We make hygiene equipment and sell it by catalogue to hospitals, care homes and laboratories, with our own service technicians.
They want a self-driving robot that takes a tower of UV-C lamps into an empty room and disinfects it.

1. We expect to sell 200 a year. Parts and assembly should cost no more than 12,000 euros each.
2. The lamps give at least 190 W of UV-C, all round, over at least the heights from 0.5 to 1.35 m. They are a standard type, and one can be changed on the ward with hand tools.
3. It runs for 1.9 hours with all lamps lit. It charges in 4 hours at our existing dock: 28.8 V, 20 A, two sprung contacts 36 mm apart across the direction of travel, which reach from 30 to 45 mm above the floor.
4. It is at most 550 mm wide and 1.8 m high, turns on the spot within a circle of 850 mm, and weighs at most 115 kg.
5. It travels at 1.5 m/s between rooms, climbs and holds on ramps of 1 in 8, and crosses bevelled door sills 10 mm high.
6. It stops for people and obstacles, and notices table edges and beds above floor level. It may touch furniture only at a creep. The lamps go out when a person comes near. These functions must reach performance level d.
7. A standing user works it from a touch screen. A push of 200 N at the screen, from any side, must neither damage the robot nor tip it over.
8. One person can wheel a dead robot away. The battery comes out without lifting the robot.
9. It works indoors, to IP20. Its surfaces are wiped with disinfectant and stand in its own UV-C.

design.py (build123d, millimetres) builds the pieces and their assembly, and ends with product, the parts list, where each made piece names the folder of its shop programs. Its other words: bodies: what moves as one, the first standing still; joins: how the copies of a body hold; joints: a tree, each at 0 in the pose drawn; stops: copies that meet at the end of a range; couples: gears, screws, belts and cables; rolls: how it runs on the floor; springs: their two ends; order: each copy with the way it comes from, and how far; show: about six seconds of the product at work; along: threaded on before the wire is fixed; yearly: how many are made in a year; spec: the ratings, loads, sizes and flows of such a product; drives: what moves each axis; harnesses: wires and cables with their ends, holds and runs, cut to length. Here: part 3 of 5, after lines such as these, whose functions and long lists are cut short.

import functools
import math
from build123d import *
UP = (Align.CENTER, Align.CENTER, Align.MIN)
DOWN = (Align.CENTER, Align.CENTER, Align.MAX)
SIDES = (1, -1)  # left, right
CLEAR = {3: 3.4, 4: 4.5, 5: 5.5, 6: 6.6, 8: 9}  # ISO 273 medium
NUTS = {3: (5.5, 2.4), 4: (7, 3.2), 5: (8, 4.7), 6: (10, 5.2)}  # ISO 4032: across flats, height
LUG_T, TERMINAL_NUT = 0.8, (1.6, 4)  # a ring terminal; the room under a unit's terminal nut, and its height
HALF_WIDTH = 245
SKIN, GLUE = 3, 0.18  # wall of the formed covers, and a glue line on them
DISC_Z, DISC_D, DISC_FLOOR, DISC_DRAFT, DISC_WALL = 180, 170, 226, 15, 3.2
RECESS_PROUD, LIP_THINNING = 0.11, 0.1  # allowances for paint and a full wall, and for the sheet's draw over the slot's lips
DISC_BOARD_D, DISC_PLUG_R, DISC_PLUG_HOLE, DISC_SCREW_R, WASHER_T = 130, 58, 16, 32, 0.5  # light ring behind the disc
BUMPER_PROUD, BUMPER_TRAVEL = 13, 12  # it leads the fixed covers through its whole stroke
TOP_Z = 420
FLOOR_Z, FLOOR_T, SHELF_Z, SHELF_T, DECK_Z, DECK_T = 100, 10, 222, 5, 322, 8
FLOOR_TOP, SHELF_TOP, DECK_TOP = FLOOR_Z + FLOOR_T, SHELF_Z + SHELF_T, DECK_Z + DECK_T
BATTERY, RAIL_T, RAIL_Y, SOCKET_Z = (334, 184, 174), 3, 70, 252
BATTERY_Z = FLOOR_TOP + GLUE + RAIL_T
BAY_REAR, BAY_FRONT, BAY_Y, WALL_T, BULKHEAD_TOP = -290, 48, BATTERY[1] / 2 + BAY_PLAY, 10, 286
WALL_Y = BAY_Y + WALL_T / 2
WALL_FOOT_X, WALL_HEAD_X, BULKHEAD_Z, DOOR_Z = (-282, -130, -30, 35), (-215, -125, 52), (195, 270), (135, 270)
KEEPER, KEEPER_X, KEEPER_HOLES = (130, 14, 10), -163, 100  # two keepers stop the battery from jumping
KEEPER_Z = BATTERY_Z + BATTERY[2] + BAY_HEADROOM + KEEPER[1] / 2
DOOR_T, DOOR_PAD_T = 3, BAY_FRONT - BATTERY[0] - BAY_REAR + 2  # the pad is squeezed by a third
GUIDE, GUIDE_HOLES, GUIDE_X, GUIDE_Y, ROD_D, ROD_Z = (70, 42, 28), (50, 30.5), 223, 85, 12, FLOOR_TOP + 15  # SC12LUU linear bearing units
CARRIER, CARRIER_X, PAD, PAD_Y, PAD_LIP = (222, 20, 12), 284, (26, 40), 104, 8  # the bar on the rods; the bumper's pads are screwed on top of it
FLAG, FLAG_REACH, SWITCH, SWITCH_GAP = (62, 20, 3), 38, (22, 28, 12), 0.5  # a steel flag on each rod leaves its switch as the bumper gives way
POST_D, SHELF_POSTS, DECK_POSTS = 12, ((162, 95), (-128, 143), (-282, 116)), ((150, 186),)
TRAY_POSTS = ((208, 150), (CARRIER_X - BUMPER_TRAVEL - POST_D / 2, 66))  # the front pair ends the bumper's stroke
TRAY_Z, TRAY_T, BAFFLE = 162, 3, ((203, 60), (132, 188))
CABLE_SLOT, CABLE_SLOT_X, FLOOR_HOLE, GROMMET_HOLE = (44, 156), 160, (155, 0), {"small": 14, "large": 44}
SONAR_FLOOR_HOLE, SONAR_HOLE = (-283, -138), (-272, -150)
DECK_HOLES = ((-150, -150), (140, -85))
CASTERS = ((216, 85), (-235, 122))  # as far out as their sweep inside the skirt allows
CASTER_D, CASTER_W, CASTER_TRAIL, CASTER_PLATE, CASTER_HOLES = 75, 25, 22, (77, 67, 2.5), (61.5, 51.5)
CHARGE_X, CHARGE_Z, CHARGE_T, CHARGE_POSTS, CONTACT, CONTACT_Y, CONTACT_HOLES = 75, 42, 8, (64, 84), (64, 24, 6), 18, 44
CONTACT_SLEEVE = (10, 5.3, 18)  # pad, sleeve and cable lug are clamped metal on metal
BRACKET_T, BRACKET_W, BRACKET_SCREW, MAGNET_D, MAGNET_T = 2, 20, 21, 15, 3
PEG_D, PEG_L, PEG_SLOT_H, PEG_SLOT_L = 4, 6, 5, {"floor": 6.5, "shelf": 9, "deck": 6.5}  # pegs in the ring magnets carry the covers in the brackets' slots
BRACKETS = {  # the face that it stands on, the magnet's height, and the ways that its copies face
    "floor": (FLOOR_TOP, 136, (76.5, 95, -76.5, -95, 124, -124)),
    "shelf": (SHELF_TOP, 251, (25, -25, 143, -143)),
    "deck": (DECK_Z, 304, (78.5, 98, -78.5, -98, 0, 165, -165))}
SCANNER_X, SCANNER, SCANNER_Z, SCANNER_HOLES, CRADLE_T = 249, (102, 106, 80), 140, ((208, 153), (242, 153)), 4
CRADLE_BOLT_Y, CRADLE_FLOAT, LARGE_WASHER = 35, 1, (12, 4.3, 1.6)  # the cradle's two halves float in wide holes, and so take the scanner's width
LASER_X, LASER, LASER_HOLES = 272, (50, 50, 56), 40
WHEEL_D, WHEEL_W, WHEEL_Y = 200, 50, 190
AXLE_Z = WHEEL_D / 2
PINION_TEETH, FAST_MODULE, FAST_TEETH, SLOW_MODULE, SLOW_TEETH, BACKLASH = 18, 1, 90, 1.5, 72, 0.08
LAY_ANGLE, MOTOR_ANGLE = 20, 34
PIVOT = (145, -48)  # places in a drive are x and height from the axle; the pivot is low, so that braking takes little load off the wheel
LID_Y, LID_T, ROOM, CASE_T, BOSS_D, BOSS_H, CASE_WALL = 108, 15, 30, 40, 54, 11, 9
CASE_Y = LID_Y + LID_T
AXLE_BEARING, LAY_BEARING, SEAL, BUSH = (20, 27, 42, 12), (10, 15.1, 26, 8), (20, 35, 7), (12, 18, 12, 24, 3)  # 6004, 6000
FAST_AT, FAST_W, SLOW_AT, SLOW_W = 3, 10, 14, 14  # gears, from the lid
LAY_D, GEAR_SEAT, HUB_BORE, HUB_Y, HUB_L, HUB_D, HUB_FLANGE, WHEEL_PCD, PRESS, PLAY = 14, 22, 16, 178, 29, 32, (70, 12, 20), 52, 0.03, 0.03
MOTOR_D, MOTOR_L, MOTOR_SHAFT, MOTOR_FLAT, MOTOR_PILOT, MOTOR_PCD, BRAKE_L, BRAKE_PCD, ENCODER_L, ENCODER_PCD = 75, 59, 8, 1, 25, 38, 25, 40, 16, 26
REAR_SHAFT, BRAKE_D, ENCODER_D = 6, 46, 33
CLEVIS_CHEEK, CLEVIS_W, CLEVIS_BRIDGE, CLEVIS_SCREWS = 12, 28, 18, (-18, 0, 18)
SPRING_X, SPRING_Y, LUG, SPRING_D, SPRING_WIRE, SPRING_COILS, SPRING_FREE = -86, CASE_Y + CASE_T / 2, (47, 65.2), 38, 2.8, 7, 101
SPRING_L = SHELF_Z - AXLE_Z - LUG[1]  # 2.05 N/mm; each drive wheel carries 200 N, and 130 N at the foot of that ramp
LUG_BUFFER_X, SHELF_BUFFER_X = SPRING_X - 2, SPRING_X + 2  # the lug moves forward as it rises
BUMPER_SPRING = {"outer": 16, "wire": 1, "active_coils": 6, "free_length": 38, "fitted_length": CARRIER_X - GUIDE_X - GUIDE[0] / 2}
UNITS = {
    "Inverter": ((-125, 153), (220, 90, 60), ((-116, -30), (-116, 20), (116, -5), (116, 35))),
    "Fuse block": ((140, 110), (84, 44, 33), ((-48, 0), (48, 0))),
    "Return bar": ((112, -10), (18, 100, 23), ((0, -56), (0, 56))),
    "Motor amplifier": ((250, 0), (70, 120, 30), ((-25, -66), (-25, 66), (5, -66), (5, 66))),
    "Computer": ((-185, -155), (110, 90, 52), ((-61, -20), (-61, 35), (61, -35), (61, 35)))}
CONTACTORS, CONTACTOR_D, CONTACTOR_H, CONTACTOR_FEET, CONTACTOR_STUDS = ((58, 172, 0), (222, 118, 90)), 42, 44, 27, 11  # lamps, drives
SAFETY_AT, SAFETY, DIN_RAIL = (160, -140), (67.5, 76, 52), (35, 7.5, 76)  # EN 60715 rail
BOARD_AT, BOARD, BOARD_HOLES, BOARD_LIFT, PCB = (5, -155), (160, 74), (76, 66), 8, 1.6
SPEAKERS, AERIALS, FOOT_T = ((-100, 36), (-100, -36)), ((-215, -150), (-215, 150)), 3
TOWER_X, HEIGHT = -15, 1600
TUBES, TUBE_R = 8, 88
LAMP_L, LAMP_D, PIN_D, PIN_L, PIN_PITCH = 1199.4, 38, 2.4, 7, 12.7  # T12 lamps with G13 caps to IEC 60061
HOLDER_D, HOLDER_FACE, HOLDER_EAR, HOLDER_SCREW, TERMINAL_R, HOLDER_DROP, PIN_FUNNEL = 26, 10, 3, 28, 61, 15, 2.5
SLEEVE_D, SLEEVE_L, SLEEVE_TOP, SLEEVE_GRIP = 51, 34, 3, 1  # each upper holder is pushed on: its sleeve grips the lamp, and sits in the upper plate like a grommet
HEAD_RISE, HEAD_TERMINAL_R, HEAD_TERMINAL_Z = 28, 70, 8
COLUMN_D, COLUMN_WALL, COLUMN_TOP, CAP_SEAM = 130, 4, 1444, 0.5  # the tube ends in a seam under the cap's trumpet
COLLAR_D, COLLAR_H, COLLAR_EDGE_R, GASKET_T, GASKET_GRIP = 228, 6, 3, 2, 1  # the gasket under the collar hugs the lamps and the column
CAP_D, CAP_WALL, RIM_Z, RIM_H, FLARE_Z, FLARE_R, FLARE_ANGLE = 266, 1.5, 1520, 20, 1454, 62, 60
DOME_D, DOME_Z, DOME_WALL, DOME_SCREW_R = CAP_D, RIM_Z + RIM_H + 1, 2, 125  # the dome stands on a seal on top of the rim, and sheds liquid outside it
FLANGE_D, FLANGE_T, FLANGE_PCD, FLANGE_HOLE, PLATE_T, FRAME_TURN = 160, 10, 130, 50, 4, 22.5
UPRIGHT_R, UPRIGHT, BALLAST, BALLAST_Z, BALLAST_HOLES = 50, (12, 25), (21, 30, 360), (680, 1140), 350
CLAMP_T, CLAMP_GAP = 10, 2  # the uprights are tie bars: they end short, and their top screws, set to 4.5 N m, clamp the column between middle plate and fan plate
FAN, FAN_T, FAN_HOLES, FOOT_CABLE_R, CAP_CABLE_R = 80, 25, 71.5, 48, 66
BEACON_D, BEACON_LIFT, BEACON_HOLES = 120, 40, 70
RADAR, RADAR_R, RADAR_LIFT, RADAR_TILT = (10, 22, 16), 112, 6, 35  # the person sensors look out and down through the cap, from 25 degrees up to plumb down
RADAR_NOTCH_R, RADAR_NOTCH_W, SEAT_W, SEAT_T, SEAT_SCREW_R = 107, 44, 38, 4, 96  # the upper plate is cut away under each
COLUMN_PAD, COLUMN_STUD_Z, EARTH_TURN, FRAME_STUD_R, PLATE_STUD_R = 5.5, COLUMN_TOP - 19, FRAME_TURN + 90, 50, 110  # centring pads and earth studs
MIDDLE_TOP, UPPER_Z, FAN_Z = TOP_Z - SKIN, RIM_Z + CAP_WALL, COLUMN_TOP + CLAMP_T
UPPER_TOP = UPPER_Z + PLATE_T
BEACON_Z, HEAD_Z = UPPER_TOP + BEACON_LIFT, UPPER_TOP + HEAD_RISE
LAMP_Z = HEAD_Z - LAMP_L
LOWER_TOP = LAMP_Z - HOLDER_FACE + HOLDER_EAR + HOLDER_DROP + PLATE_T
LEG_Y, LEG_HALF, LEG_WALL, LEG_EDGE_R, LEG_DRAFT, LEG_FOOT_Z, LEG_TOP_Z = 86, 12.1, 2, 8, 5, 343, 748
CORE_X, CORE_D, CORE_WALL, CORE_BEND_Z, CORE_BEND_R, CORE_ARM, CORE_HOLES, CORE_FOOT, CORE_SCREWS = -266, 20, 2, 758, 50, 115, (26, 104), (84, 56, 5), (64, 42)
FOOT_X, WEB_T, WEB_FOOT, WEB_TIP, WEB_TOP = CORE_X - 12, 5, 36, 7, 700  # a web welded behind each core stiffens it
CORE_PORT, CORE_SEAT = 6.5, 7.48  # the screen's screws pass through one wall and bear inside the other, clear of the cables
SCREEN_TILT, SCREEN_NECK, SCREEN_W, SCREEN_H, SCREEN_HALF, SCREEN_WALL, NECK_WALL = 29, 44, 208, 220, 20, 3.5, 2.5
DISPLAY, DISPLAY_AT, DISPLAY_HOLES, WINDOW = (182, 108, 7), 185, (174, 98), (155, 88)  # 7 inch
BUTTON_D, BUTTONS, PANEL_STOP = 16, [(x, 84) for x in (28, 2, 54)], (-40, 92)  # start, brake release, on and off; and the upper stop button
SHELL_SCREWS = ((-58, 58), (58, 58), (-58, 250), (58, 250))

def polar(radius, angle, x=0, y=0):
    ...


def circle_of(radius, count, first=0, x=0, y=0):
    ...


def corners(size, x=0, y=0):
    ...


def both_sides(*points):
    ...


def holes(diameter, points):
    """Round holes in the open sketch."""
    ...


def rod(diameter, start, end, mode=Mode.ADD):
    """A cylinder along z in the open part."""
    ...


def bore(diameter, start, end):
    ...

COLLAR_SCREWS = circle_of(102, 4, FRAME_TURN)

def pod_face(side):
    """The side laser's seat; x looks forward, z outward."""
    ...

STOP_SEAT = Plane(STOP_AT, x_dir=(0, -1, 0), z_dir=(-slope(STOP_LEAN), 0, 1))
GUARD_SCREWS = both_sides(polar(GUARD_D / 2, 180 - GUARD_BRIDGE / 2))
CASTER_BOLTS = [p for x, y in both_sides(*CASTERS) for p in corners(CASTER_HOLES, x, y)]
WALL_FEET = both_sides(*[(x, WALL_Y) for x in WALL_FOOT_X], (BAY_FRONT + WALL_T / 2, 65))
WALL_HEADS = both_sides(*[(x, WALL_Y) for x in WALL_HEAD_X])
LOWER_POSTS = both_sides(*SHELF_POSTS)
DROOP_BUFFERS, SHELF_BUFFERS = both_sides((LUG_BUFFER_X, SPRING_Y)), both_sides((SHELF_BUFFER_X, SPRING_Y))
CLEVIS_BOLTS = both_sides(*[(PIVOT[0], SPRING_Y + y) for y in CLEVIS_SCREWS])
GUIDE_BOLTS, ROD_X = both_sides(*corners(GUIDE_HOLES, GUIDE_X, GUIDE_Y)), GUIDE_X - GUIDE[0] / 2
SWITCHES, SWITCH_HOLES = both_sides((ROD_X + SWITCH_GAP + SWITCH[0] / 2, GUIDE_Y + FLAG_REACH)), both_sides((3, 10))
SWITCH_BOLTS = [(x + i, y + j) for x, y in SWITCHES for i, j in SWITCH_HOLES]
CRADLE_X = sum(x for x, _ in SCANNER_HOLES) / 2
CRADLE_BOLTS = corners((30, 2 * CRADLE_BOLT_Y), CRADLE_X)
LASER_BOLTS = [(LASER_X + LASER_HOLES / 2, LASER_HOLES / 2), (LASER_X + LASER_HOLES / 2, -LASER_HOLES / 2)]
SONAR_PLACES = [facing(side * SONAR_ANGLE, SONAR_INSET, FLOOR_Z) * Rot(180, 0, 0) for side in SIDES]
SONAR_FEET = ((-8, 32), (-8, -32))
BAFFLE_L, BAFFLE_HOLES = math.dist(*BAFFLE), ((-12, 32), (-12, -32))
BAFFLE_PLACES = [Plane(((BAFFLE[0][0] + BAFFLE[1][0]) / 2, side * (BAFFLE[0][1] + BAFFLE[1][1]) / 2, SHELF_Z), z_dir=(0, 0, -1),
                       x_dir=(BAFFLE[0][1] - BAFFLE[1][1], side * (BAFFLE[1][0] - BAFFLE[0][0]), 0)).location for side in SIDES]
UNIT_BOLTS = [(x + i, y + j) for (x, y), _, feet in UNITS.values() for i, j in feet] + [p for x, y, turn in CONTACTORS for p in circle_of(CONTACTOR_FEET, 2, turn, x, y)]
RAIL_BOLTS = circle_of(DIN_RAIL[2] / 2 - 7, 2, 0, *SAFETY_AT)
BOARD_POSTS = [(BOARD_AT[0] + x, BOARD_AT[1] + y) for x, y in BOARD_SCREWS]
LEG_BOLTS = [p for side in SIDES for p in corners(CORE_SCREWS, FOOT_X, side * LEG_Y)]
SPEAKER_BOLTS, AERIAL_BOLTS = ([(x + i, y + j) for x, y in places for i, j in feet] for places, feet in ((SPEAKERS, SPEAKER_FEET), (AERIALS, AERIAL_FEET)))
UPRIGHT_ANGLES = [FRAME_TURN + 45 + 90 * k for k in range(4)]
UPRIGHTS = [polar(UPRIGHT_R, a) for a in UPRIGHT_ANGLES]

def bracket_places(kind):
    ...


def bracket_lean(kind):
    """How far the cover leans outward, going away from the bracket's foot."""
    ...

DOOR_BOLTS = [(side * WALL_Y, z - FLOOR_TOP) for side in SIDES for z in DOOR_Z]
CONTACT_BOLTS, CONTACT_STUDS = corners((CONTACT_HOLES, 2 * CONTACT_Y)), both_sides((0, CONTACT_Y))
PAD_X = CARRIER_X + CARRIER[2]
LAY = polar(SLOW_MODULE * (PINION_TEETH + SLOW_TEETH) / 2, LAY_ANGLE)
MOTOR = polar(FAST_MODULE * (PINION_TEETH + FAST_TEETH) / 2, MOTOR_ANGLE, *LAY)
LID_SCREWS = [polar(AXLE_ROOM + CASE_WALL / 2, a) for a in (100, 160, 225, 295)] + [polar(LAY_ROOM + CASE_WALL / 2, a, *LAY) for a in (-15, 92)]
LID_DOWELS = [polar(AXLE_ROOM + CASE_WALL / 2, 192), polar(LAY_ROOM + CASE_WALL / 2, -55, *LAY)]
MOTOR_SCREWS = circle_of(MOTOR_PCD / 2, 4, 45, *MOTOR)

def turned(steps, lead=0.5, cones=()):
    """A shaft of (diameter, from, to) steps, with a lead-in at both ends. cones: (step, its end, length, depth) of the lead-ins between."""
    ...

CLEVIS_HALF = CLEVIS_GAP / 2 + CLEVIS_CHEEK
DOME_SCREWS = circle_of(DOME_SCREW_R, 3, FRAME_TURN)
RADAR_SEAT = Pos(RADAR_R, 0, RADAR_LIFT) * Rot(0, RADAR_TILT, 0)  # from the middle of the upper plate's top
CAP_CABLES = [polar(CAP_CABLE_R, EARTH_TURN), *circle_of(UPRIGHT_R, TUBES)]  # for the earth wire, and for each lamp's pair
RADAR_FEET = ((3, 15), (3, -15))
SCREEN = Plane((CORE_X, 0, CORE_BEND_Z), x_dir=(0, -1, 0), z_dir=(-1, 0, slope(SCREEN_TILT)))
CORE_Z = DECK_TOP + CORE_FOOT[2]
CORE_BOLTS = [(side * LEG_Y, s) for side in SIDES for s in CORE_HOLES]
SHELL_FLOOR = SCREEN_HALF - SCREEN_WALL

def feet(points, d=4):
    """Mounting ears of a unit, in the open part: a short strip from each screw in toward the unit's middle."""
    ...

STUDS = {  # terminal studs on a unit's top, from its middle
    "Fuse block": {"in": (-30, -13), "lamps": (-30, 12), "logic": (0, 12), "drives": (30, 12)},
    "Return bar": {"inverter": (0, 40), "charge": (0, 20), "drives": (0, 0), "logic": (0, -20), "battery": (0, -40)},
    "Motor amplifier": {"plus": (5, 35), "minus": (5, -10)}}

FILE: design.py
def make_upper_holder():
    """A G13 socket in a silicone sleeve; the lamp's end lies on z = 0, the terminals toward -x. The dome keeps it on the pins."""
    with BuildPart() as holder:
        add(turned([(SLEEVE_D, -SLEEVE_L, SLEEVE_TOP)], 1.5))
        rod(HOLDER_D, 0, HOLDER_FACE)
        Box(TUBE_R - HEAD_TERMINAL_R, 14, HEAD_TERMINAL_Z + 3, align=(Align.MAX, Align.CENTER, Align.MIN))
        bore(LAMP_D - SLEEVE_GRIP, -SLEEVE_L, 0)
        with GridLocations(0, PIN_PITCH, 1, 2):
            bore(PIN_D + 0.05, 0, PIN_L + 1)
    return holder.part


def make_ballast():
    """Its base lies on z = 0, its length along x."""
    height, width, length = BALLAST
    with BuildPart() as ballast:
        Box(length, width, 1, align=UP)
        Box(length - 30, width, height, align=UP)
        with GridLocations(BALLAST_HOLES, 0, 2, 1):
            bore(CLEAR[4], 0, 1)
    return ballast.part


def make_mains_block():
    with BuildPart() as block:
        rod(54, 0, 16)
        rod(24, -PLATE_T, 0)
        feet(circle_of(33, 2))
    return block.part


def make_fan():
    with BuildPart() as fan:
        with BuildSketch():
            RectangleRounded(FAN, FAN, 5)
            holes(FAN - 4, [(0, 0)])
            holes(CLEAR[4], corners((FAN_HOLES, FAN_HOLES)))
            Circle(16)
        extrude(amount=FAN_T)
        with PolarLocations(FAN / 3, 4):  # struts
            Box(24, 3, 3, align=UP)
        with Locations((0, 0, FAN_T / 2 + 2)), PolarLocations(25, 7):
            Box(22, 18, 1.2, rotation=(45, 0, 0))
    return fan.part


def make_person_sensor():
    with BuildPart() as sensor:
        Box(*RADAR, align=UP)
        feet(RADAR_FEET, 3)
    return sensor.part


def make_display():
    """Its glass lies on z = 0."""
    with BuildPart() as display:
        Box(DISPLAY[0] - 17, DISPLAY[1] - 4, DISPLAY[2], align=DOWN)
        with BuildSketch(Plane.XY.offset(-DISPLAY[2])):
            RectangleRounded(*DISPLAY[:2], 3)
            holes(2.6, corners(DISPLAY_HOLES))
        extrude(amount=1)
        Box(90, 70, 24, align=DOWN)
    return display.part


def make_push_button():
    with BuildPart() as button:
        rod(BUTTON_D + 2, 0, 1.5)
        rod(BUTTON_D - 4, 0, 2.5)
        rod(BUTTON_D, -24, 0)
    return button.part


def make_insert():
    with BuildPart() as insert:
        rod(4, -5, 0)
        bore(3, -5, 0)
    return insert.part


# ================================================================ Where each copy stands, and the order of assembly

# Screws in metal are set with medium threadlocker, the earth studs with toothed washers
PLACES, BODIES, JOINS, FASTENERS, EARTH_STUDS = {}, {"frame": []}, [], {}, {}
ABOVE, BELOW, FORE, AFT, FLIP = (0, 0, 1), (0, 0, -1), (1, 0, 0), (-1, 0, 0), Rot(180, 0, 0)
HEADS = {"ISO4762": "Cap screw", "ISO7380": "Button screw", "ISO10642": "Countersunk screw", "TAPPING": "Tapping screw"}


def put(piece, places, body="frame"):
    """Sets copies of a piece at these places and gives their names."""
    places = places if isinstance(places, list) else [places]
    listed = PLACES.setdefault(piece, [])
    names = [f"{piece}-{len(listed) + k + 1}" for k in range(len(places))]
    listed += places
    BODIES.setdefault(body, []).extend(names)
    return names


def place_of(copy):
    piece, _, number = copy.rpartition("-")
    return PLACES[piece][int(number) - 1]


def point(place, *local):
    return [round(v, 3) for v in (place * Pos(*local)).position]


def way(place, *local):
    return [round(v, 5) for v in ((place * Pos(*local)).position - place.position).normalized()]


def at(z, points, frame=Location(), turn=Location()):
    return [frame * Pos(x, y, z) * turn for x, y in points]


def join(copies, others, how):
    JOINS.extend([copy, others[k * len(others) // len(copies)], how] for k, copy in enumerate(copies))
    return copies


def step(copies, origin=ABOVE, travel=40):
    return {"put": copies, "from": list(origin), "travel": travel}


def along_own(copies, local=ABOVE, travel=30):
    """Steps for copies that each come in along one of their own axes."""
    ways = {}
    for copy in copies:
        ways.setdefault(tuple(way(place_of(copy), *local)), []).append(copy)
    return [step(names, origin, travel) for origin, names in ways.items()]

def screws(standard, d, length, places, body="frame", reach=3, then=None):
    """then: the moves that take a screw on, out of a tight place, once it is clear of its hole."""
    size = f"{'M' * (standard != 'TAPPING')}{d}x{length}"
    FASTENERS[f"{HEADS[standard]} {size}"] = (standard, d, length, size)
    steps = along_own(put(f"{HEADS[standard]} {size}", places, body), travel=length + reach)
    return [{"put": s["put"], "path": [[s["travel"] * v for v in s["from"]], *then]} for s in steps] if then else steps


def group(name, steps, origin=ABOVE, travel=60):
    return [{"group": name, "steps": steps}, step(["@" + name], origin, travel)]


def earth_stud(name, place, grip):
    """A screw through the wall, a nut on its bare metal, and a second nut over the ring terminal."""
    steps = screws("ISO7380", 4, 16, [place])
    nuts = [put("Nut M4", place * FLIP * Pos(0, 0, grip + lift)) for lift in (0, NUTS[4][1] + LUG_T)]
    EARTH_STUDS[name] = nuts[0][0]
    return steps + [s for nut in nuts for s in along_own(nut, travel=14)]


def cover_brackets(kind):
    places = bracket_places(kind)
    return [*along_own(put(f"{kind.title()} bracket", places), FORE), *screws("ISO7380", 4, 8, [p * Pos(-BRACKET_SCREW, 0, BRACKET_T) for p in places])]


def drive_unit(side, name):
    """One drive: both shafts get their gears and bearings on the press, and go into the case in mesh; it is greased, and its lid set on liquid gasket."""
    arm, wheel, lay, rotor = (f"{name} {body}" for body in ("arm", "wheel", "layshaft", "rotor"))
    inboard, outboard, half_tooth = (0, -side, 0), (0, side, 0), 180 / PINION_TEETH

    def on(centre, depth, turn=0):
        x, z = polar(1, turn)
        return Plane((centre[0], side * (CASE_Y + depth), AXLE_Z + centre[1]), x_dir=(x, 0, z), z_dir=outboard).location

    def bearing(size, place, shaft, body):
        return put(f"Bearing {size} outer ring", place, arm) + join(put(f"Bearing {size} inner ring", place, body), shaft, "press")

    middle, hub_at, tail, pinion_turn = (0, 0), HUB_Y - CASE_Y, -LID_T - MOTOR_L, MOTOR_ANGLE + 180 - half_tooth
    case, lid = put(f"{name.title()} gear case", on(middle, 0), arm), put(f"{name.title()} gear lid", on(middle, 0), arm)
    axle, layshaft = put("Axle", on(middle, 0), wheel), put("Layshaft", on(LAY, 0, half_tooth), lay)
    stator, shaft = put("Motor stator", on(MOTOR, -LID_T), arm), put("Motor rotor", on(MOTOR, 0, pinion_turn), rotor)
    return [
        {"put": case},
        *along_own(join(put("Pivot bush", [on(PIVOT, CASE_T), on(PIVOT, 0) * FLIP], arm), case, "press")),
        step(join(put("Dowel", [on(p, -8) for p in LID_DOWELS], arm), case, "press"), inboard),
        step(put("Stud buffer", Pos(LUG_BUFFER_X, side * SPRING_Y, AXLE_Z + LUG[1]), arm)),
        *group(f"{name} gear set", [
            {"put": axle},
            step(put("Gear key", on(middle, 0), wheel), FORE),
            step(join(put("Axle gear", on(middle, SLOW_AT), wheel), axle, "press"), outboard, 80),
            step(put("Shim ring", on(middle, SLOW_AT + SLOW_W), wheel), outboard, 70),
            step(bearing(6004, on(middle, ROOM), axle, wheel), outboard, 70),
            step(bearing(6004, on(middle, -AXLE_BEARING[3]), axle, wheel), inboard),
            *group(f"{name} layshaft set", [
                {"put": layshaft},
                *along_own(put("Layshaft key", on(LAY, 0, half_tooth), lay), FORE),
                step(join(put("Lay gear", on(LAY, FAST_AT, half_tooth), lay), layshaft, "press"), inboard),
                step(bearing(6000, on(LAY, ROOM), layshaft, lay), outboard),
                step(bearing(6000, on(LAY, -LAY_BEARING[3]), layshaft, lay), inboard)], way(on(LAY, 0, LAY_ANGLE), *FORE))], inboard, 100),
        *group(f"{name} lid set", [
            {"put": lid},
            *group(f"{name} motor set", [
                {"put": stator + shaft},  # the shaft's bare front end stands on the anvil, so that no force goes through the motor's bearings
                step(put("Brake body", on(MOTOR, tail), arm) + join(put("Brake disc", on(MOTOR, tail, pinion_turn), rotor), shaft, "press"), inboard, 50),
                *screws("ISO4762", 3, 30, [on(p, tail - BRAKE_L) * FLIP for p in circle_of(BRAKE_PCD / 2, 3, 0, *MOTOR)], arm),
                step(put("Encoder body", on(MOTOR, tail - BRAKE_L), arm) + join(put("Encoder disc", on(MOTOR, tail - BRAKE_L, pinion_turn), rotor), shaft, "press"), inboard),
                *screws("ISO4762", 3, 20, [on(p, tail - BRAKE_L - ENCODER_L) * FLIP for p in circle_of(ENCODER_PCD / 2, 2, 90, *MOTOR)], arm)], inboard),
            *screws("ISO4762", 4, 16, [on(p, -5) for p in MOTOR_SCREWS], arm),
            *along_own(put("Motor key", on(MOTOR, 0, pinion_turn), rotor), FORE, 6),
            step(join(put("Motor pinion", on(MOTOR, FAST_AT - 1, pinion_turn), rotor), shaft, "glue"), outboard)], inboard),
        *screws("ISO7380", 4, 25, [on(p, -LID_T) * FLIP for p in LID_SCREWS], arm),
        step(join(put("Shaft seal", on(middle, CASE_T + BOSS_H - SEAL[2]), arm), case, "press"), outboard, 50),
        step(put("Hub key", on(middle, 0), wheel), FORE),
        step(put("Wheel hub", on(middle, hub_at), wheel), outboard),
        step(put("Hub washer", on(middle, hub_at + HUB_L), wheel), outboard),
        *screws("ISO4762", 6, 16, [on(middle, hub_at + HUB_L + 2)], wheel),
        step(put("Drive wheel", on(middle, WHEEL_Y - CASE_Y), wheel), outboard, 60),
        *screws("ISO4762", 6, 16, [on(p, hub_at + HUB_FLANGE[2] + 6) for p in circle_of(WHEEL_PCD / 2, 4, 45)], wheel)]


NAMED_SIDES = ((1, "left"), (-1, "right"))
NAMED_CASTERS = [(f"{end} {name}", x, side * y) for end, (x, y) in zip(("front", "rear"), CASTERS) for side, name in NAMED_SIDES]
TOWER = Pos(TOWER_X, 0, 0)
ACROSS = lambda x, y=0, z=FLOOR_TOP: Plane((x, y, z), x_dir=(0, 1, 0), z_dir=FORE).location  # a plate that stands across the robot


def running_gear():
    floor = put("Floor plate", Pos(0, 0, FLOOR_Z))
    steps = [{"put": floor}, step(join(put("Floor grommet", Pos(*FLOOR_HOLE, FLOOR_TOP)) + put("Sonar grommet", Pos(*SONAR_FLOOR_HOLE, FLOOR_TOP)), floor, "press"))]
    charge, pad_top, pad_face = Pos(CHARGE_X, 0, 0), CHARGE_Z + CHARGE_T, CHARGE_Z - CONTACT[2]
    for side, name in NAMED_SIDES:
        keeper = Pos(KEEPER_X, side * BAY_Y, KEEPER_Z) * Rot(90 * side, 0, 0)
        steps += group(f"{name} wall", [
            {"put": put("Bay wall", Pos(0, side * WALL_Y + WALL_T / 2, FLOOR_TOP) * Rot(90, 0, 0))},
            *along_own(put("Battery keeper", keeper)),
            *screws("ISO7380", 4, 16, at(KEEPER[2], circle_of(KEEPER_HOLES / 2, 2), keeper))])
    steps += [
        step(put("Bulkhead", ACROSS(BAY_FRONT)), FORE),
        step(put("Shelf post", at(FLOOR_TOP, LOWER_POSTS)) + put("Tray post", at(FLOOR_TOP, both_sides(*TRAY_POSTS)))),
        *screws("ISO7380", 5, 20, at(FLOOR_Z, WALL_FEET + LOWER_POSTS + both_sides(*TRAY_POSTS), turn=FLIP)),
        *screws("ISO7380", 5, 20, [Pos(BAY_FRONT + WALL_T / 2, side * (BAY_Y + WALL_T), z) * Rot(-90 * side, 0, 0) for side in SIDES for z in BULKHEAD_Z])]
    for name, x, y in NAMED_CASTERS:
        steps.append(step(put("Caster plate", Pos(x, y, FLOOR_Z)) + put("Caster fork", Pos(x, y, FLOOR_Z), f"{name} fork")
                          + put("Caster wheel", Pos(x - CASTER_TRAIL, y, CASTER_D / 2) * Rot(90, 0, 0), f"{name} caster"), BELOW))
    steps += [
        *screws("ISO7380", 8, 12, at(FLOOR_Z - CASTER_PLATE[2], CASTER_BOLTS, turn=FLIP), reach=10, then=[[-16, 0, 0], [0, 0, -FLOOR_Z]]),
        step(put("Contact spacer", at(pad_top, corners(CHARGE_POSTS), charge)), BELOW),
        *group("charging pad", [
            {"put": put("Contact insulator", charge * Pos(0, 0, pad_top) * FLIP)},
            step(put("Charging contact", at(CHARGE_Z, CONTACT_STUDS, charge, FLIP)), BELOW),
            *screws("ISO10642", 5, 30, at(pad_face, CONTACT_STUDS, charge, FLIP)),
            step(put("Contact sleeve", at(CHARGE_Z, CONTACT_STUDS, charge))),
            step(put("Nut M5", at(CHARGE_Z + CONTACT_SLEEVE[2] + LUG_T, CONTACT_STUDS, charge))),  # over the cable lugs
            *screws("ISO10642", 5, 20, at(pad_face, CONTACT_BOLTS, charge, FLIP)),
            step(put("Nut M5", at(pad_top, CONTACT_BOLTS, charge)))], BELOW),
        *screws("ISO10642", 5, 65, at(CHARGE_Z, corners(CHARGE_POSTS), charge, FLIP)),
        step(put("Speaker", at(FLOOR_Z, SPEAKERS, turn=FLIP)), BELOW),
        *screws("ISO7380", 4, 12, at(FLOOR_Z - FOOT_T, SPEAKER_BOLTS, turn=FLIP)),
        step(put("Low laser", Pos(LASER_X, 0, FLOOR_Z)), BELOW),
        *screws("ISO4762", 3, 16, at(FLOOR_TOP, LASER_BOLTS)),
        step(join(put("Battery rail", at(FLOOR_TOP + GLUE, both_sides((BAY_FRONT - BATTERY[0] / 2, RAIL_Y)))), floor, "glue")),
        step(put("Droop buffer", at(FLOOR_TOP, DROOP_BUFFERS)))]
    for side, name in NAMED_SIDES:
        clevis = Pos(PIVOT[0], side * SPRING_Y, AXLE_Z + PIVOT[1])
        steps += group(f"{name} drive", [
            *drive_unit(side, name),
            step(put("Pivot clevis", clevis), FORE),
            *along_own(put("Pivot pin", clevis * Rot(90 * side, 0, 0)), BELOW, 80),
            *along_own(put("Set screw", clevis * Pos((BUSH[0] - PLAY) / 2 + 8, CLEVIS_HALF - CLEVIS_CHEEK / 2) * Rot(0, 90, 0)))], (0, side, 0), 250)
    return steps + [
        *screws("ISO4762", 6, 25, at(FLOOR_TOP, CLEVIS_BOLTS)),
        step(put("Suspension spring", at(SHELF_Z - SPRING_L, both_sides((SPRING_X, SPRING_Y)))))]


def sensors():
    on_rods = lambda x: [ACROSS(x, side * GUIDE_Y, ROD_Z) * Rot(0, 0, 90 - 90 * side) for side in SIDES]
    return [
        *group("bumper slide", [
            {"put": put("Bumper carrier", ACROSS(CARRIER_X, 0, ROD_Z), "bumper")},
            step(put("Bumper rod", on_rods(ROD_X), "bumper"), AFT),
            *screws("ISO7380", 5, 25, on_rods(PAD_X), "bumper"),
            step(put("Bumper spring", on_rods(CARRIER_X - BUMPER_SPRING["fitted_length"])), AFT, 100),
            step(put("Bumper guide", at(FLOOR_TOP, both_sides((GUIDE_X, GUIDE_Y)))), AFT, 80),
            step(put("Bumper flag", on_rods(ROD_X - FLAG[2]), "bumper"), AFT),
            *screws("ISO7380", 5, 12, [p * FLIP for p in on_rods(ROD_X - FLAG[2])], "bumper")]),
        *screws("ISO4762", 4, 35, at(FLOOR_TOP + GUIDE[2], GUIDE_BOLTS)),
        *group("scanner", [
            {"put": put("Safety scanner", Pos(SCANNER_X, 0, SCANNER_Z))},
            *along_own(put("Scanner cradle", [Pos(CRADLE_X, 0, FLOOR_TOP) * Rot(0, 0, 90 * side) for side in SIDES]), FORE),
            *screws("ISO7380", 5, 10, [Pos(x, side * (SCANNER[1] / 2 + CRADLE_T), z) * Rot(-90 * side, 0, 0) for side in SIDES for x, z in SCANNER_HOLES])]),
        step(put("Large washer M4", at(FLOOR_Z, CRADLE_BOLTS, turn=FLIP)), BELOW, FLOOR_Z),
        *screws("ISO7380", 4, 16, at(FLOOR_Z - LARGE_WASHER[2], CRADLE_BOLTS, turn=FLIP), reach=FLOOR_Z),
        step(put("Bumper switch", at(FLOOR_TOP, SWITCHES))),
        *screws("ISO4762", 3, 20, at(FLOOR_TOP + SWITCH[2], SWITCH_BOLTS)),
        step(put("Sonar pair", SONAR_PLACES), BELOW),
        *screws("ISO7380", 4, 12, [p for s in SONAR_PLACES for p in at(FOOT_T, SONAR_FEET, s)]),
        *cover_brackets("floor"),
        step(put("Slot tray", [Pos(0, 0, TRAY_Z), Pos(0, 0, TRAY_Z + TRAY_T) * FLIP])),
        *screws("ISO7380", 5, 10, at(TRAY_Z + TRAY_T, both_sides(*TRAY_POSTS)))]


def upper_bay():
    shelf, rail = put("Shelf", Pos(0, 0, SHELF_Z)), put("Mounting rail", Pos(*SAFETY_AT, SHELF_TOP))
    contactors = [Pos(x, y, SHELF_TOP) * Rot(0, 0, turn) for x, y, turn in CONTACTORS]
    bridges = [Pos(x, y, SHELF_TOP + CONTACTOR_H + sum(TERMINAL_NUT)) * Rot(0, 0, -turn) for x, y, turn in CONTACTORS]  # turned away from the cables
    return [
        *group("shelf", [
            {"put": shelf},
            step(join(put("Edge guard", Pos(CABLE_SLOT_X, 0, SHELF_TOP)) + put("Shelf grommet", Pos(*SONAR_HOLE, SHELF_TOP)), shelf, "press")),
            step(put("Deck post", at(SHELF_TOP, both_sides(*DECK_POSTS)))),
            *screws("ISO7380", 5, 16, at(SHELF_Z, both_sides(*DECK_POSTS), turn=FLIP)),
            step(put("Tapped buffer", at(SHELF_Z, SHELF_BUFFERS, turn=FLIP)), BELOW),
            *screws("ISO10642", 6, 10, at(SHELF_TOP, SHELF_BUFFERS)),
            step(put("Slot baffle", BAFFLE_PLACES), BELOW),
            *screws("ISO7380", 4, 6, [p for b in BAFFLE_PLACES for p in at(BRACKET_T, BAFFLE_HOLES, b)])], travel=170),
        *screws("ISO10642", 5, 16, at(SHELF_TOP, LOWER_POSTS)),
        step(put("Battery socket", ACROSS(BAY_FRONT + WALL_T, 0, SOCKET_Z)), FORE),
        *screws("ISO7380", 4, 12, at(FOOT_T, circle_of(44, 2), place_of("Battery socket-1"))),
        step([put(name, Pos(*centre, SHELF_TOP))[0] for name, (centre, _, _) in UNITS.items()] + rail + put("Contactor", contactors)),
        *screws("ISO7380", 4, 8, at(SHELF_TOP + FOOT_T, UNIT_BOLTS)),
        *screws("ISO7380", 4, 6, at(SHELF_TOP + 1, RAIL_BOLTS)),
        step(put("Precharge resistor", bridges)),
        step(put("Thin nut M5", [p for b in bridges for p in at(LUG_T, circle_of(CONTACTOR_STUDS, 2), b)])),
        step(join(put("Safety controller", Pos(*SAFETY_AT, SHELF_TOP + DIN_RAIL[1])), rail, "clamp"), AFT, 65),
        step(put("Standoff", at(SHELF_TOP, BOARD_POSTS))),
        step(put("Control board", Pos(*BOARD_AT, SHELF_TOP + BOARD_LIFT))),
        *screws("ISO7380", 3, 6, at(SHELF_TOP + BOARD_LIFT + PCB, BOARD_POSTS)),
        *cover_brackets("shelf")]


EARTH_SIDE = TOWER * Rot(0, 0, EARTH_TURN)
UPRIGHT_PLACES = [TOWER * Rot(0, 0, a) for a in UPRIGHT_ANGLES]
TUBE_PLACES = [TOWER * Rot(0, 0, 360 * (k + 1) / TUBES) * Pos(TUBE_R, 0) for k in range(TUBES)]


def deck_and_frame():
    deck = put("Deck", Pos(0, 0, DECK_Z))
    ballasts = [u * Pos(UPRIGHT_R - UPRIGHT[0] / 2, 0, z) * Rot(0, -90, 0) for u in UPRIGHT_PLACES for z in BALLAST_Z]
    holders = [t * Pos(0, 0, LAMP_Z - HOLDER_FACE) for t in TUBE_PLACES]
    ears = [p for h in holders for p in at(0, circle_of(HOLDER_SCREW, 2, 90), h, FLIP)]
    block = TOWER * Pos(0, 0, LOWER_TOP) * Rot(0, 0, FRAME_TURN)
    frame = [
        {"put": put("Foot flange", TOWER * Pos(0, 0, DECK_TOP))},
        step(put("Short spacer", at(DECK_TOP + FLANGE_T, UPRIGHTS, TOWER))),
        *group("lower plate", [{"put": put("Lower plate", TOWER * Pos(0, 0, LOWER_TOP - PLATE_T))},
                               step(put("Tall standoff", [p * Pos(0, 0, -HOLDER_EAR - HOLDER_DROP) for p in ears]), BELOW),
                               step(put("Lamp holder", holders), BELOW),
                               *screws("ISO7380", 3, 8, ears),
                               *earth_stud("frame", EARTH_SIDE * Pos(FRAME_STUD_R, 0, LOWER_TOP - PLATE_T) * FLIP, PLATE_T)]),
        step(join(put("Tower grommet", TOWER * Pos(*polar(FOOT_CABLE_R, FRAME_TURN + 180), LOWER_TOP)), ["Lower plate-1"], "press")),
        step(put("Mains block", block)),
        *screws("ISO7380", 4, 8, at(FOOT_T, circle_of(33, 2), block)),
        step(put("Long spacer", at(LOWER_TOP, UPRIGHTS, TOWER))),
        step(put("Middle plate", TOWER * Pos(0, 0, MIDDLE_TOP - CLAMP_T)))]
    for k, upright in enumerate(UPRIGHT_PLACES):
        pair = ballasts[2 * k:2 * k + 2]
        frame += group(f"upright {k + 1}", [
            {"put": put("Upright", upright * Pos(UPRIGHT_R, 0, MIDDLE_TOP))},
            *along_own(put("Ballast", pair)),
            *screws("ISO7380", 4, 8, [p for b in pair for p in at(1, circle_of(BALLAST_HOLES / 2, 2), b)])])
    steps = group("deck", [
        {"put": deck},
        step(join(put("Deck grommet", at(DECK_TOP, [(TOWER_X, 0), *DECK_HOLES])), deck, "press")),
        step(join(put("Leg grommet", Pos(CORE_X, -LEG_Y, DECK_Z) * FLIP), deck, "press"), BELOW),
        *cover_brackets("deck"),
        *group("tower frame", frame + screws("ISO4762", 6, 100, at(DECK_TOP, UPRIGHTS, TOWER, FLIP))),
        *screws("ISO7380", 8, 20, at(DECK_Z, circle_of(FLANGE_PCD / 2, 6, FRAME_TURN), TOWER, FLIP))], travel=120)
    steps += [
        *[s for k, side in enumerate(SIDES) for s in screws("ISO7380", 5, 20, at(DECK_TOP, (WALL_HEADS + both_sides(*DECK_POSTS))[k::2]), then=[[0, side * HALF_WIDTH, 0]])],
        step(put("Aerial", at(DECK_TOP, AERIALS))),
        *screws("ISO7380", 4, 8, at(DECK_TOP + FOOT_T, AERIAL_BOLTS))]
    for side, name in NAMED_SIDES:
        foot, core = put("Leg foot", Pos(FOOT_X, side * LEG_Y, DECK_TOP)), put("Leg core", Pos(CORE_X, side * LEG_Y, CORE_Z))
        left, right = put("Left leg skin", Pos(0, side * LEG_Y)), put("Right leg skin", Pos(0, side * LEG_Y))
        web = put("Leg web", Pos(CORE_X - CORE_D / 2, side * LEG_Y + WEB_T / 2, CORE_Z) * Rot(90, 0, 0))
        join(left, right, "glue")
        steps += group(f"{name} leg", [{"put": foot}, step(join(core, foot, "weld")), step(join(join(web, core, "weld"), foot, "weld"), AFT),  # TIG fillets
                                       step(join(left, core, "glue"), (0, 1, 0)), step(join(right, core, "glue"), (0, -1, 0))])
    return steps + screws("ISO7380", 5, 12, at(CORE_Z, LEG_BOLTS))


def stop_button(name, seat, wall):
    return [*along_own(put("Stop button body", seat) + put("Stop button head", seat, f"{name} stop"), travel=40),
            *along_own(put("Stop button nut", seat * Pos(0, 0, -wall - 6)), BELOW)]


def top_and_screen():
    pods, screen = [pod_face(side).location for side in SIDES], SCREEN.location
    cover = [{"put": put("Top cover", Location())}]
    for pod, (_, name) in zip(pods, NAMED_SIDES):
        guard = put("Laser guard", pod)
        cover += [{"put": put("Side laser", pod * Pos(0, 0, -SKIN)), "path": [[32 * v for v in way(pod, *BELOW)], [0, 0, -100]]},
                  *group(f"{name} guard", [{"put": guard}, *along_own(join(put("Insert", at(0, GUARD_SCREWS, pod, FLIP)), guard, "press"))], way(pod, *ABOVE)),
                  *screws("ISO4762", 3, 35, at(-SKIN - LASER[2] / 2, GUARD_SCREWS, pod, FLIP), then=[[0, 0, -100]])]
    back, buttons = put("Screen back", screen), at(SCREEN_HALF, BUTTONS, screen)
    return [
        *group("top cover", cover + stop_button("lower", STOP_SEAT.location, SKIN), travel=1210),
        step(put("Collar gasket", TOWER * Pos(0, 0, TOP_Z)), travel=1120),
        step(put("Collar", TOWER * Pos(0, 0, TOP_Z + GASKET_T)), travel=1120),
        *screws("ISO10642", 4, 16, at(TOP_Z + GASKET_T + COLLAR_H, COLLAR_SCREWS, TOWER)),
        {"group": "screen back", "steps": [{"put": back}, *along_own(join(put("Insert", at(-CORE_D / 2 - 0.1, CORE_BOLTS, screen)), back, "press"))]},
        {"put": ["@screen back"], "path": [[19 * v for v in way(screen, 0, 1, -0.1)], [27 * v for v in way(screen, 0, 0, -1)], [0, 260, 0]]},
        *screws("ISO7380", 3, 8, at(-CORE_SEAT, CORE_BOLTS, screen), reach=CORE_D),
        *group("screen front", [
            {"put": put("Screen bezel", screen)},
            *along_own(put("Display", screen * Pos(0, DISPLAY_AT, SHELL_FLOOR)), BELOW),
            *screws("TAPPING", 2.2, 6.5, at(SHELL_FLOOR - DISPLAY[2], corners(DISPLAY_HOLES, 0, DISPLAY_AT), screen, FLIP)),
            *stop_button("upper", screen * Pos(*PANEL_STOP, SCREEN_HALF) * Rot(0, 0, 90), SCREEN_WALL),
            *along_own(put("Push button", buttons)),
            *along_own(put("Push button nut", [b * Pos(0, 0, -SCREEN_WALL - 3) for b in buttons]), BELOW)], way(screen, *ABOVE)),
        *screws("TAPPING", 2.9, 13, at(SCREEN_WALL, SHELL_SCREWS, screen))]


def lamps_and_cap():
    fan, fan_holes, beacon_holes = UPRIGHT_PLACES[0], corners((FAN_HOLES, FAN_HOLES)), corners((BEACON_HOLES, BEACON_HOLES))
    seats = [u * Pos(0, 0, UPPER_TOP) for u in UPRIGHT_PLACES]
    radars = [seat * RADAR_SEAT for seat in seats]
    lug_places = [TOWER * Rot(0, 0, FRAME_TURN + 120 * k) * Pos(DOME_SCREW_R, 0, UPPER_TOP) for k in range(3)]
    cap, lamps = put("Cap", TOWER * Pos(0, 0, COLUMN_TOP)), put("UV lamp", [t * Pos(0, 0, LAMP_Z) for t in TUBE_PLACES])
    dome, lugs = put("Dome", TOWER * Pos(0, 0, DOME_Z)), put("Dome lug", lug_places)
    return [
        step(put("Column", TOWER * Pos(0, 0, MIDDLE_TOP)), travel=1120),
        step(join(put("Column pad", [u * Pos(UPRIGHT_R + UPRIGHT[0] / 2, 0, COLUMN_TOP - CLAMP_GAP - 7) * Rot(0, -90, 0) for u in UPRIGHT_PLACES]), [f"Upright-{k + 1}" for k in range(4)], "glue")),
        *earth_stud("column", EARTH_SIDE * Pos(COLUMN_D / 2, 0, COLUMN_STUD_Z) * Rot(0, 90, 0), COLUMN_WALL + 0.1),
        *group("cap", [
            {"put": cap},
            step(join(put("Rim seal", TOWER * Pos(0, 0, RIM_Z + RIM_H)), cap, "glue")),
            *group("fan", [
                {"put": join(put("Fan plate", fan * Pos(0, 0, COLUMN_TOP)), cap, "glue")},  # in a bead of silicone
                step(put("Fan", fan * Pos(0, 0, FAN_Z))),
                *screws("ISO4762", 4, 35, at(FAN_Z + FAN_T, fan_holes, fan))], travel=120)], travel=100),
        step(put("Top spacer", at(FAN_Z, UPRIGHTS, TOWER)), travel=100),
        *group("upper plate", [
            {"put": put("Upper plate", TOWER * Pos(0, 0, UPPER_Z))},
            *earth_stud("plate", EARTH_SIDE * Pos(PLATE_STUD_R, 0, UPPER_Z) * FLIP, PLATE_T),
            step(put("Sensor seat", seats)),
            *screws("ISO7380", 3, 8, [seat * Pos(SEAT_SCREW_R, 0, SEAT_T) for seat in seats]),
            *along_own(put("Person sensor", radars)),
            *screws("TAPPING", 2.9, 9.5, [p for r in radars for p in at(FOOT_T, RADAR_FEET, r)])]),
        step(join(put("Tower grommet", at(UPPER_TOP, CAP_CABLES, TOWER)), ["Upper plate-1"], "press")),
        *screws("ISO4762", 6, 100, at(UPPER_TOP, UPRIGHTS, TOWER)),
        step(put("Board spacer", at(UPPER_TOP, beacon_holes, fan)), travel=50),
        step(put("Beacon board", fan * Pos(0, 0, BEACON_Z))),
        *screws("ISO4762", 4, 45, at(BEACON_Z + PCB, beacon_holes, fan)),
        step(lamps, travel=1230),
        step(join(join(put("Upper holder", [t * Pos(0, 0, HEAD_Z) for t in TUBE_PLACES]), lamps, "press"), ["Upper plate-1"], "press"), travel=60),
        *group("dome", [{"put": dome}, step(join(lugs, dome, "glue"), BELOW), step(join(put("Insert", [p * FLIP for p in lug_places]), lugs, "press"), BELOW)]),
        *[s for x, y in DOME_SCREWS for s in screws("ISO7380", 3, 10, at(RIM_Z, [(x, y)], TOWER, FLIP), then=[[3 * x, 3 * y, 0]])]]


def magnets(cover, faces, pegged):
    """A magnet in this cover for each bracket that faces it, and a peg for each of one kind."""
    found, pegs = [], []
    for kind, (foot, height, angles) in BRACKETS.items():
        for k, (angle, place) in enumerate(zip(angles, bracket_places(kind))):
            if faces(kind, angle):
                seat = place * Pos(0, 0, abs(height - foot)) * Rot(0, 90 + bracket_lean(kind), 0)
                magnet = put("Magnet", seat)
                found += join(join(magnet, cover, "glue"), [f"{kind.title()} bracket-{k + 1}"], "magnet")
                if kind == pegged:
                    pegs += join(put("Cover peg", seat * Pos(0, 0, MAGNET_T - PEG_L)), magnet, "glue")
    return [{"put": cover}, *along_own(found, BELOW, 10), *along_own(pegs, BELOW, 10)]

def battery_and_covers():
    door, bumper = put("Battery door", ACROSS(BAY_REAR - DOOR_T)), put("Bumper", Pos(BUMPER_PROUD, 0, 0), "bumper")
    pads = [put(f"{name.title()} bumper pad", Pos(PAD_X, side * PAD_Y, ROD_Z), "bumper")[0] for side, name in NAMED_SIDES]
    steps = [
        step(put("Battery", Pos(BAY_FRONT, 0, BATTERY_Z)), AFT, 450),
        *group("battery door", [{"put": door}, step(join(put("Door pad", ACROSS(BAY_REAR, 0, sum(DOOR_Z) / 2)), door, "glue"), FORE)], AFT, 120),
        *screws("ISO4762", 5, 16, at(0, DOOR_BOLTS, place_of(door[0]), FLIP)),
        *group("bumper", [{"put": bumper}, step(join(pads, bumper, "glue"), AFT)], FORE, 130),
        *screws("ISO7380", 5, 20, at(ROD_Z + CARRIER[1] / 2 + PAD_LIP, both_sides((PAD_X - CARRIER[2] / 2, PAD_Y))), "bumper", 30, [[80, 0, 0]]),
        *group("front cover", magnets(put("Front cover", Location()), lambda kind, angle: abs(angle) < 60, "shelf"), FORE, 150),
        *group("rear cover", magnets(put("Rear cover", Location()), lambda kind, angle: abs(angle) > 120 and kind == "deck", "deck"), AFT, 150)]
    for side, name in NAMED_SIDES:
        cover, recess = put(f"{name.title()} cover", Location()), Plane((0, side * DISC_FLOOR, DISC_Z), x_dir=(-side, 0, 0), z_dir=(0, side, 0)).location
        seat = recess * Pos(0, 0, RECESS_PROUD)
        steps += group(f"{name} cover", [
            *magnets(cover, lambda kind, angle: 60 < side * angle < 120, "floor"),
            *along_own(put("Board washer", at(0, circle_of(DISC_SCREW_R, 3, 90), seat))),
            *along_own(put("Disc board", seat * Pos(0, 0, WASHER_T))),
            *screws("ISO7380", 3, 8, at(WASHER_T + PCB, circle_of(DISC_SCREW_R, 3, 90), seat)),
            *along_own(put("Nut M3", at(-DISC_WALL, circle_of(DISC_SCREW_R, 3, 90), recess, FLIP))),
            *along_own(join(put("Light disc", recess * Pos(0, 0, GLUE)), cover, "glue"))], (0, side, 0))
    return steps + group("door cover", magnets(put("Door cover", Location()), lambda kind, angle: abs(angle) > 120 and kind != "deck", "shelf"), AFT, 180)


ORDER = running_gear() + sensors() + upper_bay() + deck_and_frame() + top_and_screen() + lamps_and_cap() + battery_and_covers()


# ================================================================ Wiring
# Rails
#   BATTERY   25.6 V, 31 A while it treats, 38 A at most: battery socket to fuse block; GND returns by the return bar.
#             The screen's right-hand button switches the battery on and off, by way of control board J8 and J9.
#   CHARGE    28.8 V, 20 A from the floor contacts, which the battery keeps dead off the dock. All 24 V units are types for 19 to 30 V.
#   LAMP_DC   40 A fuse, contactor 1, inverter: 27 A. The inverter gives L, N, PE, 230 V 2.8 A, to eight ballasts of one 72 W lamp each.
#             PE goes on to a stud each on the frame, the column and the upper plate.
#   DRIVE_DC  20 A fuse, contactor 2, the motor amplifier's power stage: 8 A; 16 A at full speed on a ramp, with the lamps off.
#             100 ohms across each contactor keep the capacitors of the disabled inverter and power stage charged, so that it closes without a surge.
#   VBAT      7.5 A fuse, control board and computer: 3 A. Behind one of the board's 2 A fuses: +24V, 0.4 A, and from it +5V, 0.4 A.
#   SAFE_24V  behind the other: safety controller, scanner, bumper switches, coils, the amplifier's logic and encoders, and BRAKE_24V: 1.3 A. No stop cuts it.
#   BRAKE_24V the only supply of the brake coils, 0.6 A. The safety controller switches it and its return, BRAKE_0V; every stop opens both.
#   Every stud over the shelf lies under a boot. A flat battery is charged where it stands by a cord, behind the door cover.
# Drivers and inputs
#   motors, brakes, encoders   motor amplifier, 20 A peak a channel: harnesses "left motor", "left brake", "left encoder", and right
#   stop buttons               safety controller, two channels each; drives and lamps off: "lower stop"; "screen" and "control"
#   scanner, bumper switches   safety controller; drives and lamps off: "scanner", "bumper". By both wheels' encoder tracks it picks the scanner's field
#                              for travel, for treating at 0.4 m/s, or for creeping at 0.1 m/s up to furniture. With a field or the bumper
#                              still tripped it lets the robot creep backward only: "amplifier"
#   person sensors             safety controller; lamps off. Two pulsed loops run through a contact of each sensor, which is closed only while
#                              it works and sees nobody: "person sensor", "cap", "control". To tell people from passing furniture they take the
#                              robot's speed from the safety controller's two channels, SPEED1 and SPEED2, and open if these differ or fall silent.
#   start button               safety controller, as its only reset: pulsed, and taken when it is let go. A stop button, or a person seen with the
#                              lamps lit, locks them out until then. They light after both loops have been closed for 30 s; the board only asks.
#   drives off, lamps off      each in two ways: a contactor, whose mirror contact is read back, and STO or the inverter's enable: "contactors", "amplifier"
#   brake release              safety controller, two pulsed contacts that must close together, at standstill; the power stage stays off. It ends
#                              above 0.5 m/s, after 60 s or as a stop button is pressed, and counts again only once both have opened: "screen", "control"
#   sonars, battery data, fan  control board J6: "sonars"; J9: "battery data"; beacon board: "fan"
#   lasers, CAN, speakers      computer: "data", "left laser", "right laser"; display: "screen"; Wi-Fi: "aerial"
HARNESSES = []
LEFT, RIGHT = (0, 1, 0), (0, -1, 0)
BAY_FITTED, DECK_FITTED = "Control board-1", "Aerial-1"


def harness(name, after, ends, runs, holds=None, wires=(), cables=()):
    HARNESSES.append({"name": name, "after": after, "ends": ends, "holds": holds or {}, "runs": runs, "wires": list(wires), "cables": list(cables)})


def end(copy, by, spot, out, row=None, frame=Location(), **more):
    return {"on": copy, "by": by, "at": point(frame, *spot), "out": way(frame, *out), **({"row": way(frame, *row)} if row else {}), **more}


def plug(reference, board="Control board-1", **more):
    return {"board": board, "ref": reference, **more}


def straight(start, finish, nets, size, amps, colours=("red", "black", "white", "yellow", "blue", "green", "orange", "violet", "grey", "brown"), first=1):
    """Wires from pin to pin, from this pin of the first end on."""
    return [[net, f"{start}.{first + k}", f"{finish}.{k + 1}", f"{size} {colours[k] if k < len(colours) else colours[k - len(colours) + 2]}", amps] for k, net in enumerate(nets)]


CORE_COLOURS = ("red", "black", "white", "brown", "green", "yellow", "grey", "pink", "blue", "violet", "orange", "white-green", "white-yellow", "white-blue", "white-grey", "white-pink")


def multicore(kind, d, start, finish, nets, supply=0.01, others=0.01):
    """A control cable from pin to pin, whose first two cores carry this supply current."""
    return [{"kind": f"{len(nets)}x{kind}", "d": d, "from": start, "to": finish,
             "cores": [[net, str(k), str(k), colour, supply if k < 3 else others] for k, (net, colour) in enumerate(zip(nets, CORE_COLOURS), 1)]}]


def sleeved(*via):
    return {"via": list(via), "cover": "braid"}


def tied(*via):
    return {"via": list(via), "cover": "ties"}


def fit_after(copy, new, steps):
    for k, each in enumerate(steps):
        if copy in each.get("put", ()):
            return steps.insert(k + 1, new)
        fit_after(copy, new, each.get("steps", []))


def tie(carrier, spot, up, along, bundle=4, frame=Location(), after=None):
    """A tie mount stuck on its carrier, and the tie that holds a bundle of this diameter on it."""
    place = frame * Plane(spot, x_dir=along, z_dir=up).location
    mount = join(put("Tie mount", place), [carrier], "glue")
    fit_after(after or carrier, step(mount, way(place, *ABOVE), 15), ORDER)
    return {"tie": mount[0], "at": point(place, 0, 0, 4.3 + bundle / 2), "along": way(place, *FORE)}


def under_deck(x, y, along, bundle=4):
    return tie("Deck-1", (x, y, DECK_Z), BELOW, along, bundle)


def on_deck(x, y, along, bundle=4):
    return tie("Deck-1", (x, y, DECK_TOP), ABOVE, along, bundle)


def on_wall(x, z, bundle=4):
    return tie("Bay wall-2", (x, -BAY_Y - WALL_T, z), RIGHT, AFT, bundle, after="Battery socket-1")


def stud(unit, name, out):
    (x, y), size, _ = UNITS[unit]
    return end(f"{unit}-1", "ring M5", (*STUDS[unit][name], size[2]), out, ABOVE, Pos(x, y, SHELF_TOP))


def socket(unit, by, out, y, z, **more):
    """On the front or rear face of a unit."""
    (x, _), size, _ = UNITS[unit]
    return end(f"{unit}-1", by, (x + out[0] * size[0] / 2, y, z), out, LEFT, **more)


def safety_socket(pins, x, y):
    return end("Safety controller-1", f"pluggable 3.81 {pins}", (x, y, SAFETY[2] - 4), ABOVE, FORE, place_of("Safety controller-1"), keyed="coding pins")


def fed(wires, amps):
    """Signal wires, of which the first two are a supply of this current."""
    return [[*wire[:4], amps] for wire in wires[:2]] + wires[2:]


def power_wiring():
    battery = lambda side, out: end("Battery socket-1", "ring M5", (BAY_FRONT + WALL_T + 16, 22 * side, SOCKET_Z + 16), out, ABOVE)
    contactor = lambda n, side, out: end(f"Contactor-{n}", "ring M5", point(place_of(f"Contactor-{n}"), side * CONTACTOR_STUDS, 0, CONTACTOR_H), out, ABOVE)
    contact = lambda n: end(f"Contact sleeve-{n}", "ring M5", (0, 0, CONTACT_SLEEVE[2]), FORE, ABOVE, place_of(f"Contact sleeve-{n}"))
    for name, net, mm2, amps, start, finish, via in (
            ("battery plus", "BATTERY", 10, 38, battery(1, LEFT), stud("Fuse block", "in", RIGHT), [70]),
            ("battery minus", "GND", 10, 38, battery(-1, RIGHT), stud("Return bar", "battery", RIGHT), [105, [93, -86, 262]]),
            ("lamp feed", "LAMP_FUSED", 10, 27, stud("Fuse block", "lamps", LEFT), contactor(1, 1, FORE), [58]),
            ("inverter plus", "LAMP_DC", 10, 27, contactor(1, -1, AFT), socket("Inverter", "ferrule", FORE, 165, 266), [50]),
            ("inverter minus", "GND", 10, 27, socket("Inverter", "ferrule", FORE, 124, 245), stud("Return bar", "inverter", LEFT), [55, "t", 120, [80, 95, 240]]),
            ("drive feed", "DRIVE_FUSED", 4, 16, stud("Fuse block", "drives", FORE), contactor(2, 1, AFT), [34]),
            ("amplifier plus", "DRIVE_DC", 4, 16, contactor(2, -1, RIGHT), stud("Motor amplifier", "plus", LEFT), [66]),
            ("amplifier minus", "GND", 4, 16, stud("Motor amplifier", "minus", AFT), stud("Return bar", "drives", FORE), [130, [190, -10, 268]]),
            ("charge plus", "CHARGE", 4, 20, contact(2), battery(0, FORE), [312, [145, -6, 105], [148, -4, 225], [128, 0, 271]]),
            ("charge minus", "GND", 4, 20, contact(1), stud("Return bar", "charge", FORE), [257, [145, 6, 105], [147, 5, 225]])):
        harness(name, BAY_FITTED, {"a": start, "b": finish}, [["a", *via, "b"]], {"t": tie("Shelf-1", (42, 122, SHELF_TOP), ABOVE, FORE, 6.5)} if "t" in via else {},
                [[net, "a.1", "b.1", f"{mm2} mm2 silicone {'black' if net == 'GND' else 'red'}", amps]])
    top = SHELF_TOP + UNITS["Inverter"][1][2]
    harness("mains", DECK_FITTED,
            {"inverter": end("Inverter-1", "lead", (-62, 135, top), ABOVE, FORE), "tower": end("Mains block-1", "Mini-Fit 3x1", (TOWER_X, 0, LOWER_TOP - PLATE_T), BELOW, FORE)},
            [["inverter", 87, [-60, 105, 311], "t", 100, [-22, 18, 312], "tower"]], {"t": under_deck(-47, 65, (0.4, -1, 0), 6)},
            cables=[{"kind": "3x0.75 mains cable 300 V", "d": 5.7, "from": "inverter", "to": "tower",
                     "cores": [["L", "1", "1", "brown", 2.8], ["N", "2", "2", "blue", 2.8], ["PE", "3", "3", "green-yellow", 0]]}])


def drive_wiring():
    rising = (1, 0, 1)
    for n, (side, name) in enumerate(NAMED_SIDES, 1):
        def outlet(copy, by, radius, y):
            x, z = polar(radius, 45, MOTOR[0], AXLE_Z + MOTOR[1])
            return end(f"{copy}-{n}", by, (x, side * y, z), rising, LEFT)

        amplifier = lambda by, y: socket("Motor amplifier", by, AFT, side * y, SHELF_TOP + 20, keyed="its lead reaches only its own side")
        tag = name[0].upper()
        harness(f"{name} motor", BAY_FITTED, {"motor": outlet("Motor stator", "lead", MOTOR_D / 2, 62), "amp": amplifier("MR30", 50)},
                [sleeved("motor", 135, [CABLE_SLOT_X - 4, side * 58, SHELF_TOP], "amp")],
                wires=straight("amp", "motor", [f"{phase}_{tag}" for phase in "UVW"], "1 mm2 silicone", 8, ("yellow", "green", "blue")))
        harness(f"{name} brake", BAY_FITTED, {"brake": outlet("Brake body", "lead", BRAKE_D / 2, 38), "amp": amplifier("Micro-Fit 2x1", 35)},
                [sleeved("brake", 145, [CABLE_SLOT_X - 4, side * 37, SHELF_TOP], "amp")],
                wires=straight("amp", "brake", (f"BRAKE_{tag}+", f"BRAKE_{tag}-"), "AWG22 silicone", 0.3))
        signals = zip(("+5V", "GND", "A", "B", "HALL_U", "HALL_V", "HALL_W"), ("red", "blue", "white", "brown", "green", "yellow", "grey"))
        harness(f"{name} encoder", BAY_FITTED, {"encoder": outlet("Encoder body", "lead", ENCODER_D / 2, 16), "amp": amplifier("Micro-Fit 2x4", 17)},
                [["encoder", 150, [CABLE_SLOT_X - 2, side * 16, SHELF_TOP - 2], "amp"]],
                cables=[{"kind": "7x0.14 screened robot cable", "d": 4.8, "from": "amp", "to": "encoder",
                         "cores": [[net, str(k), str(k), colour, 0.05] for k, (net, colour) in enumerate(signals, 1)]}])
